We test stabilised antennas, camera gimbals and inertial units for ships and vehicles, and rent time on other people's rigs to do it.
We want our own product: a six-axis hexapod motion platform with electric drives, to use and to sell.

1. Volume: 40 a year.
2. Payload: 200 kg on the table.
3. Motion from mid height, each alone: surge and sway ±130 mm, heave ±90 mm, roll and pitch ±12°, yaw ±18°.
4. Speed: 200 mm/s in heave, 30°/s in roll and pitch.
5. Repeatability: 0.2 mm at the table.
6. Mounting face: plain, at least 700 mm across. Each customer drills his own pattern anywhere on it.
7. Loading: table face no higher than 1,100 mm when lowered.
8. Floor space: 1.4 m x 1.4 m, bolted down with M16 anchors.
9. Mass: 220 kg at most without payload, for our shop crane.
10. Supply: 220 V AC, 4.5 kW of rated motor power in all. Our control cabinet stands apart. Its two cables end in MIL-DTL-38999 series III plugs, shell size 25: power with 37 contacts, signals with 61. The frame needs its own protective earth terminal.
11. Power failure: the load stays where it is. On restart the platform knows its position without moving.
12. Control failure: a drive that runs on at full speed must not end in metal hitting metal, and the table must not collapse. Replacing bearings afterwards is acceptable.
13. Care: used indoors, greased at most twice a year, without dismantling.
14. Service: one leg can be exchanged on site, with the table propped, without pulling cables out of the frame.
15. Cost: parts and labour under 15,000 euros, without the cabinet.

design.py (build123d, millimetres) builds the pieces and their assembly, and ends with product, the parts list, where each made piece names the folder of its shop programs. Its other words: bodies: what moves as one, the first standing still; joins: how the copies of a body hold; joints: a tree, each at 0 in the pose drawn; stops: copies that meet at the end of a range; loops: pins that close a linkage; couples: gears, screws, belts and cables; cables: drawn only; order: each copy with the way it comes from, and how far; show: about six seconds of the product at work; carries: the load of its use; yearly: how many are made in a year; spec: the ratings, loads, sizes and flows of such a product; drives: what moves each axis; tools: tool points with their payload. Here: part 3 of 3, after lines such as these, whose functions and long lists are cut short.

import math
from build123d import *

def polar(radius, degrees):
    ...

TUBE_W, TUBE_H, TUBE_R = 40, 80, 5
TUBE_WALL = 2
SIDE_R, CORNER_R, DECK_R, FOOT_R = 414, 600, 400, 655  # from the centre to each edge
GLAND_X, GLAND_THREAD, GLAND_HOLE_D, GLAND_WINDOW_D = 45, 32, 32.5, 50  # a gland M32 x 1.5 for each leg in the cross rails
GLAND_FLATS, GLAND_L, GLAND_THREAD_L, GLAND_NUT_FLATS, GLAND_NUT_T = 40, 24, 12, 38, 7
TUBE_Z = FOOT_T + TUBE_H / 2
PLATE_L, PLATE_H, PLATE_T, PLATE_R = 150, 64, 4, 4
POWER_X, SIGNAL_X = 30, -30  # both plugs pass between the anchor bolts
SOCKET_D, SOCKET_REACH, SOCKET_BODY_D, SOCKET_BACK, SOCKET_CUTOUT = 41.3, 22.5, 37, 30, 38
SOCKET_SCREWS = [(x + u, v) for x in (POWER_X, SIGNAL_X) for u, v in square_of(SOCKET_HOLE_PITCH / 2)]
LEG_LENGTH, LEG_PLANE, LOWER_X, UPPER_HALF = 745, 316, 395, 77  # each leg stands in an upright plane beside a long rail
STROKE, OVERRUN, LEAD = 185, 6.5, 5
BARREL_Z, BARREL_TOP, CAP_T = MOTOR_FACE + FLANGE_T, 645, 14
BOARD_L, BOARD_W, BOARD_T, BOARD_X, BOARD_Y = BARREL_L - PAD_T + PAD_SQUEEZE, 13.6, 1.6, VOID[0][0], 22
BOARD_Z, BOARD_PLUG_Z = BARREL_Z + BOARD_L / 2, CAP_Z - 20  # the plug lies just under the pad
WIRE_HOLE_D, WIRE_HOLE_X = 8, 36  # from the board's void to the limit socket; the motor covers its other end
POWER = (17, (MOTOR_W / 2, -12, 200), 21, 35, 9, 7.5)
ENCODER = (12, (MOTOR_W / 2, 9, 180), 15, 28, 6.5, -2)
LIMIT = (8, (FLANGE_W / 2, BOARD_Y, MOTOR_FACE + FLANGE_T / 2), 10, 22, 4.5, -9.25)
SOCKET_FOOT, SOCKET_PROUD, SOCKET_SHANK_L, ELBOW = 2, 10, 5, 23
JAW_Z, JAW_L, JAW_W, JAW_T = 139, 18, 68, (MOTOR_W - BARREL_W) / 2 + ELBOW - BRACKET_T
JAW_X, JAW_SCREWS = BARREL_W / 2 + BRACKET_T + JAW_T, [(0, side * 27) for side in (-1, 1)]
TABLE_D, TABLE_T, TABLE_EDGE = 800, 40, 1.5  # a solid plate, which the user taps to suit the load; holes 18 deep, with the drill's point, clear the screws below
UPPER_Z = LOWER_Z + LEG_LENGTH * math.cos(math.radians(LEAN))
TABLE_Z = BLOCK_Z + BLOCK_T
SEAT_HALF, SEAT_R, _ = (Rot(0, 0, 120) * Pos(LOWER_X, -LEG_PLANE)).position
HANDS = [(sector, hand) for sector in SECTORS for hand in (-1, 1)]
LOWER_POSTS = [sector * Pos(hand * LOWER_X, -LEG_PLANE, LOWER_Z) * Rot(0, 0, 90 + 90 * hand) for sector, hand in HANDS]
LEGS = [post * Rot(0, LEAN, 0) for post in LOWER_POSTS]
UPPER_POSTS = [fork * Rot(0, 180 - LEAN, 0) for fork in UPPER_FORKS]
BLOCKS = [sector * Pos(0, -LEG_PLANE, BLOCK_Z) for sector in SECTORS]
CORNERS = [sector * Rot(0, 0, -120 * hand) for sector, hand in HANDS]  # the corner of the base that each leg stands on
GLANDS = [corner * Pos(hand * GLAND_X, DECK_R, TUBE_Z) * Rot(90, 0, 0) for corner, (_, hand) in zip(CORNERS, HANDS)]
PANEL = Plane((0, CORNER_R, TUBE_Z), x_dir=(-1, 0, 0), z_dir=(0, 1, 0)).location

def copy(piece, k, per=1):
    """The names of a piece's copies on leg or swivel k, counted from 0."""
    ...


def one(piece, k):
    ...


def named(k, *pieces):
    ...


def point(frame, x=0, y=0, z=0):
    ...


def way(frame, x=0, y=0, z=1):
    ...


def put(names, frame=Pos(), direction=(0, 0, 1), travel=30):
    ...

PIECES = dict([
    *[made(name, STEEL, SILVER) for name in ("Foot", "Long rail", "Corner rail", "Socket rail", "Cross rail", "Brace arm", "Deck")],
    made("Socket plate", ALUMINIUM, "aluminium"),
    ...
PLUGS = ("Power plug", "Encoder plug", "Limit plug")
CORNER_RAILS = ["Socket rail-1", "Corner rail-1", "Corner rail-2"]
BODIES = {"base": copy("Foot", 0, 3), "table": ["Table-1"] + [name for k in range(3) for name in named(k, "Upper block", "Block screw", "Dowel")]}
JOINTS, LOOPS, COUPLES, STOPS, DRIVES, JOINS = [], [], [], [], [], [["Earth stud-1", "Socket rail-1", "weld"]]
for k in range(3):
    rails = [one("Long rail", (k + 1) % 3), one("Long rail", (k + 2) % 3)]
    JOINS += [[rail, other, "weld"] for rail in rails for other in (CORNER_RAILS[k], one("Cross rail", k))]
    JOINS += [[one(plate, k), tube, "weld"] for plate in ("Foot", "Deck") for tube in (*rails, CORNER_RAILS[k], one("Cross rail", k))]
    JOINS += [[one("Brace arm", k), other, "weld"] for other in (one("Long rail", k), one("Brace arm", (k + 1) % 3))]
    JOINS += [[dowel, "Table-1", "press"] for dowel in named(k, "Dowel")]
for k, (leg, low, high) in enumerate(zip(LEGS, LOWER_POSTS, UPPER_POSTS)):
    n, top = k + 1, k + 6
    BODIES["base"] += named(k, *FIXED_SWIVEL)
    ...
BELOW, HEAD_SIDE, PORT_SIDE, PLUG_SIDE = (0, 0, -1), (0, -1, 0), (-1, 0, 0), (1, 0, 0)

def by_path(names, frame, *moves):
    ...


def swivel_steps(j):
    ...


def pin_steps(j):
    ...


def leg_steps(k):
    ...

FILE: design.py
# The ready-made leads are drawn in from the glands while the decks are still open, and their contacts clipped into the sockets before the plate goes on
ORDER = [{"put": copy("Foot", 0, 3)}, put(copy("Long rail", 0, 3), travel=90), put(CORNER_RAILS, travel=90), put(copy("Cross rail", 0, 3), travel=90),
         *[put(arm, travel=90) for arm in copy("Brace arm", 0, 3)], put(copy("Deck", 0, 3)), put("Earth stud-1", PANEL), put(copy("Swivel dowel", 0, 6))]
for k, (corner, (_, hand)) in enumerate(zip(CORNERS, HANDS)):
    ORDER += [put(one("Cable clamp", k), GLANDS[k], travel=20),
              by_path(named(k, "Gland nut"), corner, (0, SEAT_R - DECK_R - TUBE_WALL - GLAND_NUT_T / 2, 0), (hand * (SEAT_HALF - GLAND_X), 0, 0), (0, 0, TUBE_H))]
ORDER += [{"group": "sockets", "steps": [{"put": ["Socket plate-1"]}, put(["Power socket-1", "Signal socket-1"], PANEL, travel=40), put(copy("Socket screw", 0, len(SOCKET_SCREWS)), PANEL)]},
          put("@sockets", PANEL, travel=40), put(copy("Plate screw", 0, 4), PANEL), *[put(name, PANEL) for name in named(0, "Earth washer", "Earth lock washer", "Earth nut")]]
for k in range(6):
    ORDER += [*swivel_steps(k), put(f"@swivel {k + 1}", travel=40), put(named(k, "Swivel screw"), travel=40)]
for k in (1, 3, 5, 0, 2, 4):  # first the legs whose pins go in from the inside; each is propped until the table is on
    ORDER += [*leg_steps(k), put(f"@leg {k + 1}", LEGS[k], travel=70), *pin_steps(k), put(named(k, *PLUGS), LEGS[k], PLUG_SIDE, 15),
              *[put(jaw, LEGS[k], PLUG_SIDE) for jaw in named(k, "Lead clamp")], put(named(k, "Jaw screw"), LEGS[k], PLUG_SIDE, 35)]
for k in range(3):  # one block at a time goes into its two forks
    pair = (6 + 2 * k, 7 + 2 * k)
    ORDER += [*[step for j in pair for step in swivel_steps(j)],
              {"group": f"block {k + 1}", "steps": [
                  {"put": named(k, "Upper block")}, *[step for j in pair for step in (put(f"@swivel {j + 1}", direction=BELOW, travel=40), put(named(j, "Swivel screw"), direction=BELOW, travel=40))]]},
              put(f"@block {k + 1}", travel=80), *[step for j in pair for step in pin_steps(j)]]
ORDER += [{"group": "table", "steps": [{"put": ["Table-1"]}, put(copy("Dowel", 0, 6), direction=BELOW)]}, put("@table"),
          *[by_path(named(k, "Block screw")[row::2], block, (0, 0, -60), (0, side * 40, 0)) for k, block in enumerate(BLOCKS) for row, side in enumerate((-1, 1))]]

# The controller's workspace: the shares of shift, tilt and yaw add up to one at most, at any height that the strokes allow. It has no holes, and in all of it
# each leg stays 6 degrees off its upper swivel's axis and 11 off its lower one's, and the lower swivels turn 29 at most. Jogging is held to it too
SHIFT, HEAVE, TILT, YAW = 150, 100, 15, 20


def table_pose(x=0, y=0, z=0, roll=0, pitch=0, yaw=0):
    """The six strokes that bring the table there, from mid height."""
    move = Pos(x, y, UPPER_Z + HEAVE + z) * Rot(0, 0, yaw) * Rot(0, pitch, 0) * Rot(roll, 0, 0) * Pos(0, 0, -UPPER_Z)
    strokes = [round(((move * high).position - low.position).length - LEG_LENGTH, 1) for low, high in zip(LOWER_POSTS, UPPER_POSTS)]
    assert math.hypot(x, y) / SHIFT + math.hypot(roll, pitch) / TILT + abs(yaw) / YAW <= 1 and 0 <= min(strokes) and max(strokes) <= STROKE, "outside the workspace"
    return {f"leg {k + 1}": stroke for k, stroke in enumerate(strokes)}


SHOW = [{"move": table_pose(**pose), "seconds": seconds} for pose, seconds in (
    (dict(z=HEAVE), 1.2), (dict(roll=TILT), 1.1), (dict(pitch=TILT), 0.7), (dict(yaw=YAW), 0.7), (dict(x=-45, roll=-6, yaw=-5), 0.5), (dict(x=SHIFT), 0.7), (dict(y=-SHIFT), 0.5), (dict(z=-HEAVE), 1))]

# The controller is a cabinet of its own (220 V AC, 6 kVA) and plugs into the two sockets. For each leg it has:
#   a breaker and a servo drive with overload trip, 0 to 220 V three-phase, 4.4 A rated and 13 A peak -> power socket, 4 pins of 13 A -> power lead, 4 x 0.75 mm2 with earth -> M17 plug -> motor;
#   a brake output, 24 V 0.5 A -> the same socket, 2 pins -> the same lead, 2 x 0.34 mm2 -> the same plug -> spring-applied brake, 3.2 Nm;
#   an encoder input with 5 V 0.2 A -> signal socket, 6 pins -> encoder lead, 3 pairs -> M12 plug -> absolute encoder;
#   two limit inputs, pulled up with 1k to 5 V 30 mA -> signal socket, 4 pins -> limit lead, 4 cores -> M8 plug and socket -> JST GH plug -> limit board.
# A limit line conducts while the leg is clear, so a broken core, a lost supply or a loose plug stops the leg as a limit does.
# The cabinet's stop button and the door of the guard round the platform have two channels: they stop all six drives, drop the brakes and take the torque off.
# Each motor is earthed through its lead; the earth stud takes a wire of its own from the cabinet to the base, and the socket plate lies on bare, greased steel.
# All three leads are screened flexing cable; each screen ends all round in its plug's shell and in its socket's backshell.
# They lie still from their plugs to the leg's clamp, and from the gland on inside the rails. Between the two they hang as one bundle in a braided sleeve, a free loop of 440
# that bends no tighter than 7 diameters of the power lead in the workspace, and reaches to both stops of the swivel
# A lead: its plug; its place in the bundle; its socket and its circle there
LEADS = ((POWER, (-2.7, 2), POWER_X, 11), (ENCODER, (2.7, -3.9), SIGNAL_X, 12.5), (LIMIT, (5.1, 1.6), SIGNAL_X, 5.5))
SLEEVE_D = 17
LOOP_PULLS = ((375, 70, 85), (80, 230, 5))  # two points that draw the loop out: sideways, before the cross rail, height
LOOP_DROP, LOOP_RUN = 150, 55  # how far it tends to run on straight from the clamp and from the gland
LOOP_STEPS, LOOP_MARKS = 50, (10, 24, 33, 41)  # the steps that the sleeve is led through
BEND_R, BEND_X, BEND_Y, RAIL_DROP = 75, 120, 430, 18  # the bend from each corner into a long rail; the farther leg's leads lie lower


def service_loop(k):
    """Sections of the bundle, each with its body; it twists evenly from the row in the clamp to the row in the gland."""
    leg, corner, hand = LEGS[k], CORNERS[k], HANDS[k][1]
    (_, (_, power_y, _), *_), (u, v), *_ = LEADS[0]  # the power lead runs straight on, and the others close in on it
    loop = Bezier(*[Vector(point(leg, JAW_X - v, power_y - u, JAW_Z - JAW_L / 2 - drop)) for drop in (0, LOOP_DROP)],
                  *[Vector(point(corner, hand * side, DECK_R - before, z)) for side, before, z in (*LOOP_PULLS, (GLAND_X, GLAND_L + LOOP_RUN, TUBE_Z), (GLAND_X, GLAND_L, TUBE_Z))])
    row, sections = Vector(way(leg, 0, 1, 0)), []
    for share in (step / LOOP_STEPS for step in range(LOOP_STEPS + 1)):
        heading = loop % share
        row = (row - heading * row.dot(heading)).normalized()
        sections.append(Plane(loop @ share, x_dir=row, z_dir=heading).location)
    last = Vector(way(corner, -1, 0, 0))
    twist = math.degrees(math.atan2(row.cross(last).dot(heading), row.dot(last)))
    return [(body, sections[step] * Rot(0, 0, twist * step / LOOP_STEPS)) for body, step in zip((f"lower post {k + 1}", "base", "base", "base"), LOOP_MARKS)]


BUNDLES = [service_loop(k) for k in range(6)]


def in_bundle(k, place=(0, 0)):
    return [[body, point(section, *place), way(section)] for body, section in BUNDLES[k]]


def down_leg(k, plug):
    """From the plug's tail through the clamp."""
    leg, (_, (x, y, station), _, tail, *_) = LEGS[k], plug
    return [[f"cylinder {k + 1}", point(leg, u, y, z), way(leg, *BELOW)] for u, z in ((x + ELBOW, station - tail), (JAW_X, JAW_Z + JAW_L / 2), (JAW_X, JAW_Z - JAW_L / 2))]


def through_base(k, across, socket, ring):
    """The three leads of a leg lie side by side; a turn is counted from the corner's outward direction toward that side."""
    def at(corner, side, x, y, z, turn):
        heading = 90 - side * turn
        u, v = polar(across, heading - 90)
        return ["base", point(corner, side * x + u, y + v, z), way(corner, *polar(1, heading), 0)]

    def on_bend(corner, side, z, turn, back=0):
        u, v = polar(BEND_R, turn)
        return at(corner, side, BEND_X - u, BEND_Y + v, z, turn + back)

    corner, hand = CORNERS[k], HANDS[k][1]
    route = [at(corner, hand, GLAND_X, y, TUBE_Z, 0) for y in (DECK_R - GLAND_L, BEND_Y)]
    if k not in (3, 4):
        side, far = -1 if k in (1, 2) else 1, k < 2
        level = TUBE_Z - RAIL_DROP * far
        route += [at(corner, side, BEND_R - GLAND_X, BEND_Y + BEND_R, level, 90)] * far + [on_bend(corner, side, level, turn) for turn in (90, 150)]
        route += [on_bend(Pos(), -side, level, turn, 180) for turn in (150, 105)]
    u, v = polar(ring, 60 * (k - 2))
    return route + [["base", point(PANEL, socket - u, v, PLATE_T - SOCKET_BACK), [0, 1, 0]]]


def limit_wires(k):
    leg, (x, y, station) = LEGS[k], LIMIT[1]
    down = [(BOARD_X - BOARD_T - 2, BOARD_PLUG_Z - 3), (WIRE_HOLE_X, BOARD_PLUG_Z - 25), (WIRE_HOLE_X, BARREL_Z)]
    return [*[[f"cylinder {k + 1}", point(leg, u, y, z), way(leg, *BELOW)] for u, z in down], [f"cylinder {k + 1}", point(leg, x - SOCKET_SHANK_L, y, station), way(leg, *PLUG_SIDE)]]


CABLES = [{"d": plug[4], "finish": "black rubber", "through": down_leg(k, plug) + in_bundle(k, place) + through_base(k, plug[5], *end)} for k in range(6) for plug, place, *end in LEADS]
CABLES += [{"d": SLEEVE_D, "finish": "black plastic", "through": in_bundle(k)} for k in range(6)]
CABLES += [{"d": 1.2, "finish": "grey plastic", "through": limit_wires(k)} for k in range(6)]

product = {
    "name": "Six-axis hexapod motion platform",
    "yearly": 40,
    "pieces": PIECES, "bodies": BODIES, "joins": JOINS, "joints": JOINTS, "loops": LOOPS, "couples": COUPLES, "stops": STOPS, "drives": DRIVES,
    "tools": [{"on": "Table-1", "at": [0, 0, TABLE_Z + TABLE_T], "payload_kg": 200}],
    "carries": [{"on": ["Table-1"], "newtons": 2000}],
    "cables": CABLES, "order": ORDER, "show": SHOW,
    "spec": {"grams": 204000, "volts": 220, "watts": 4500},
}
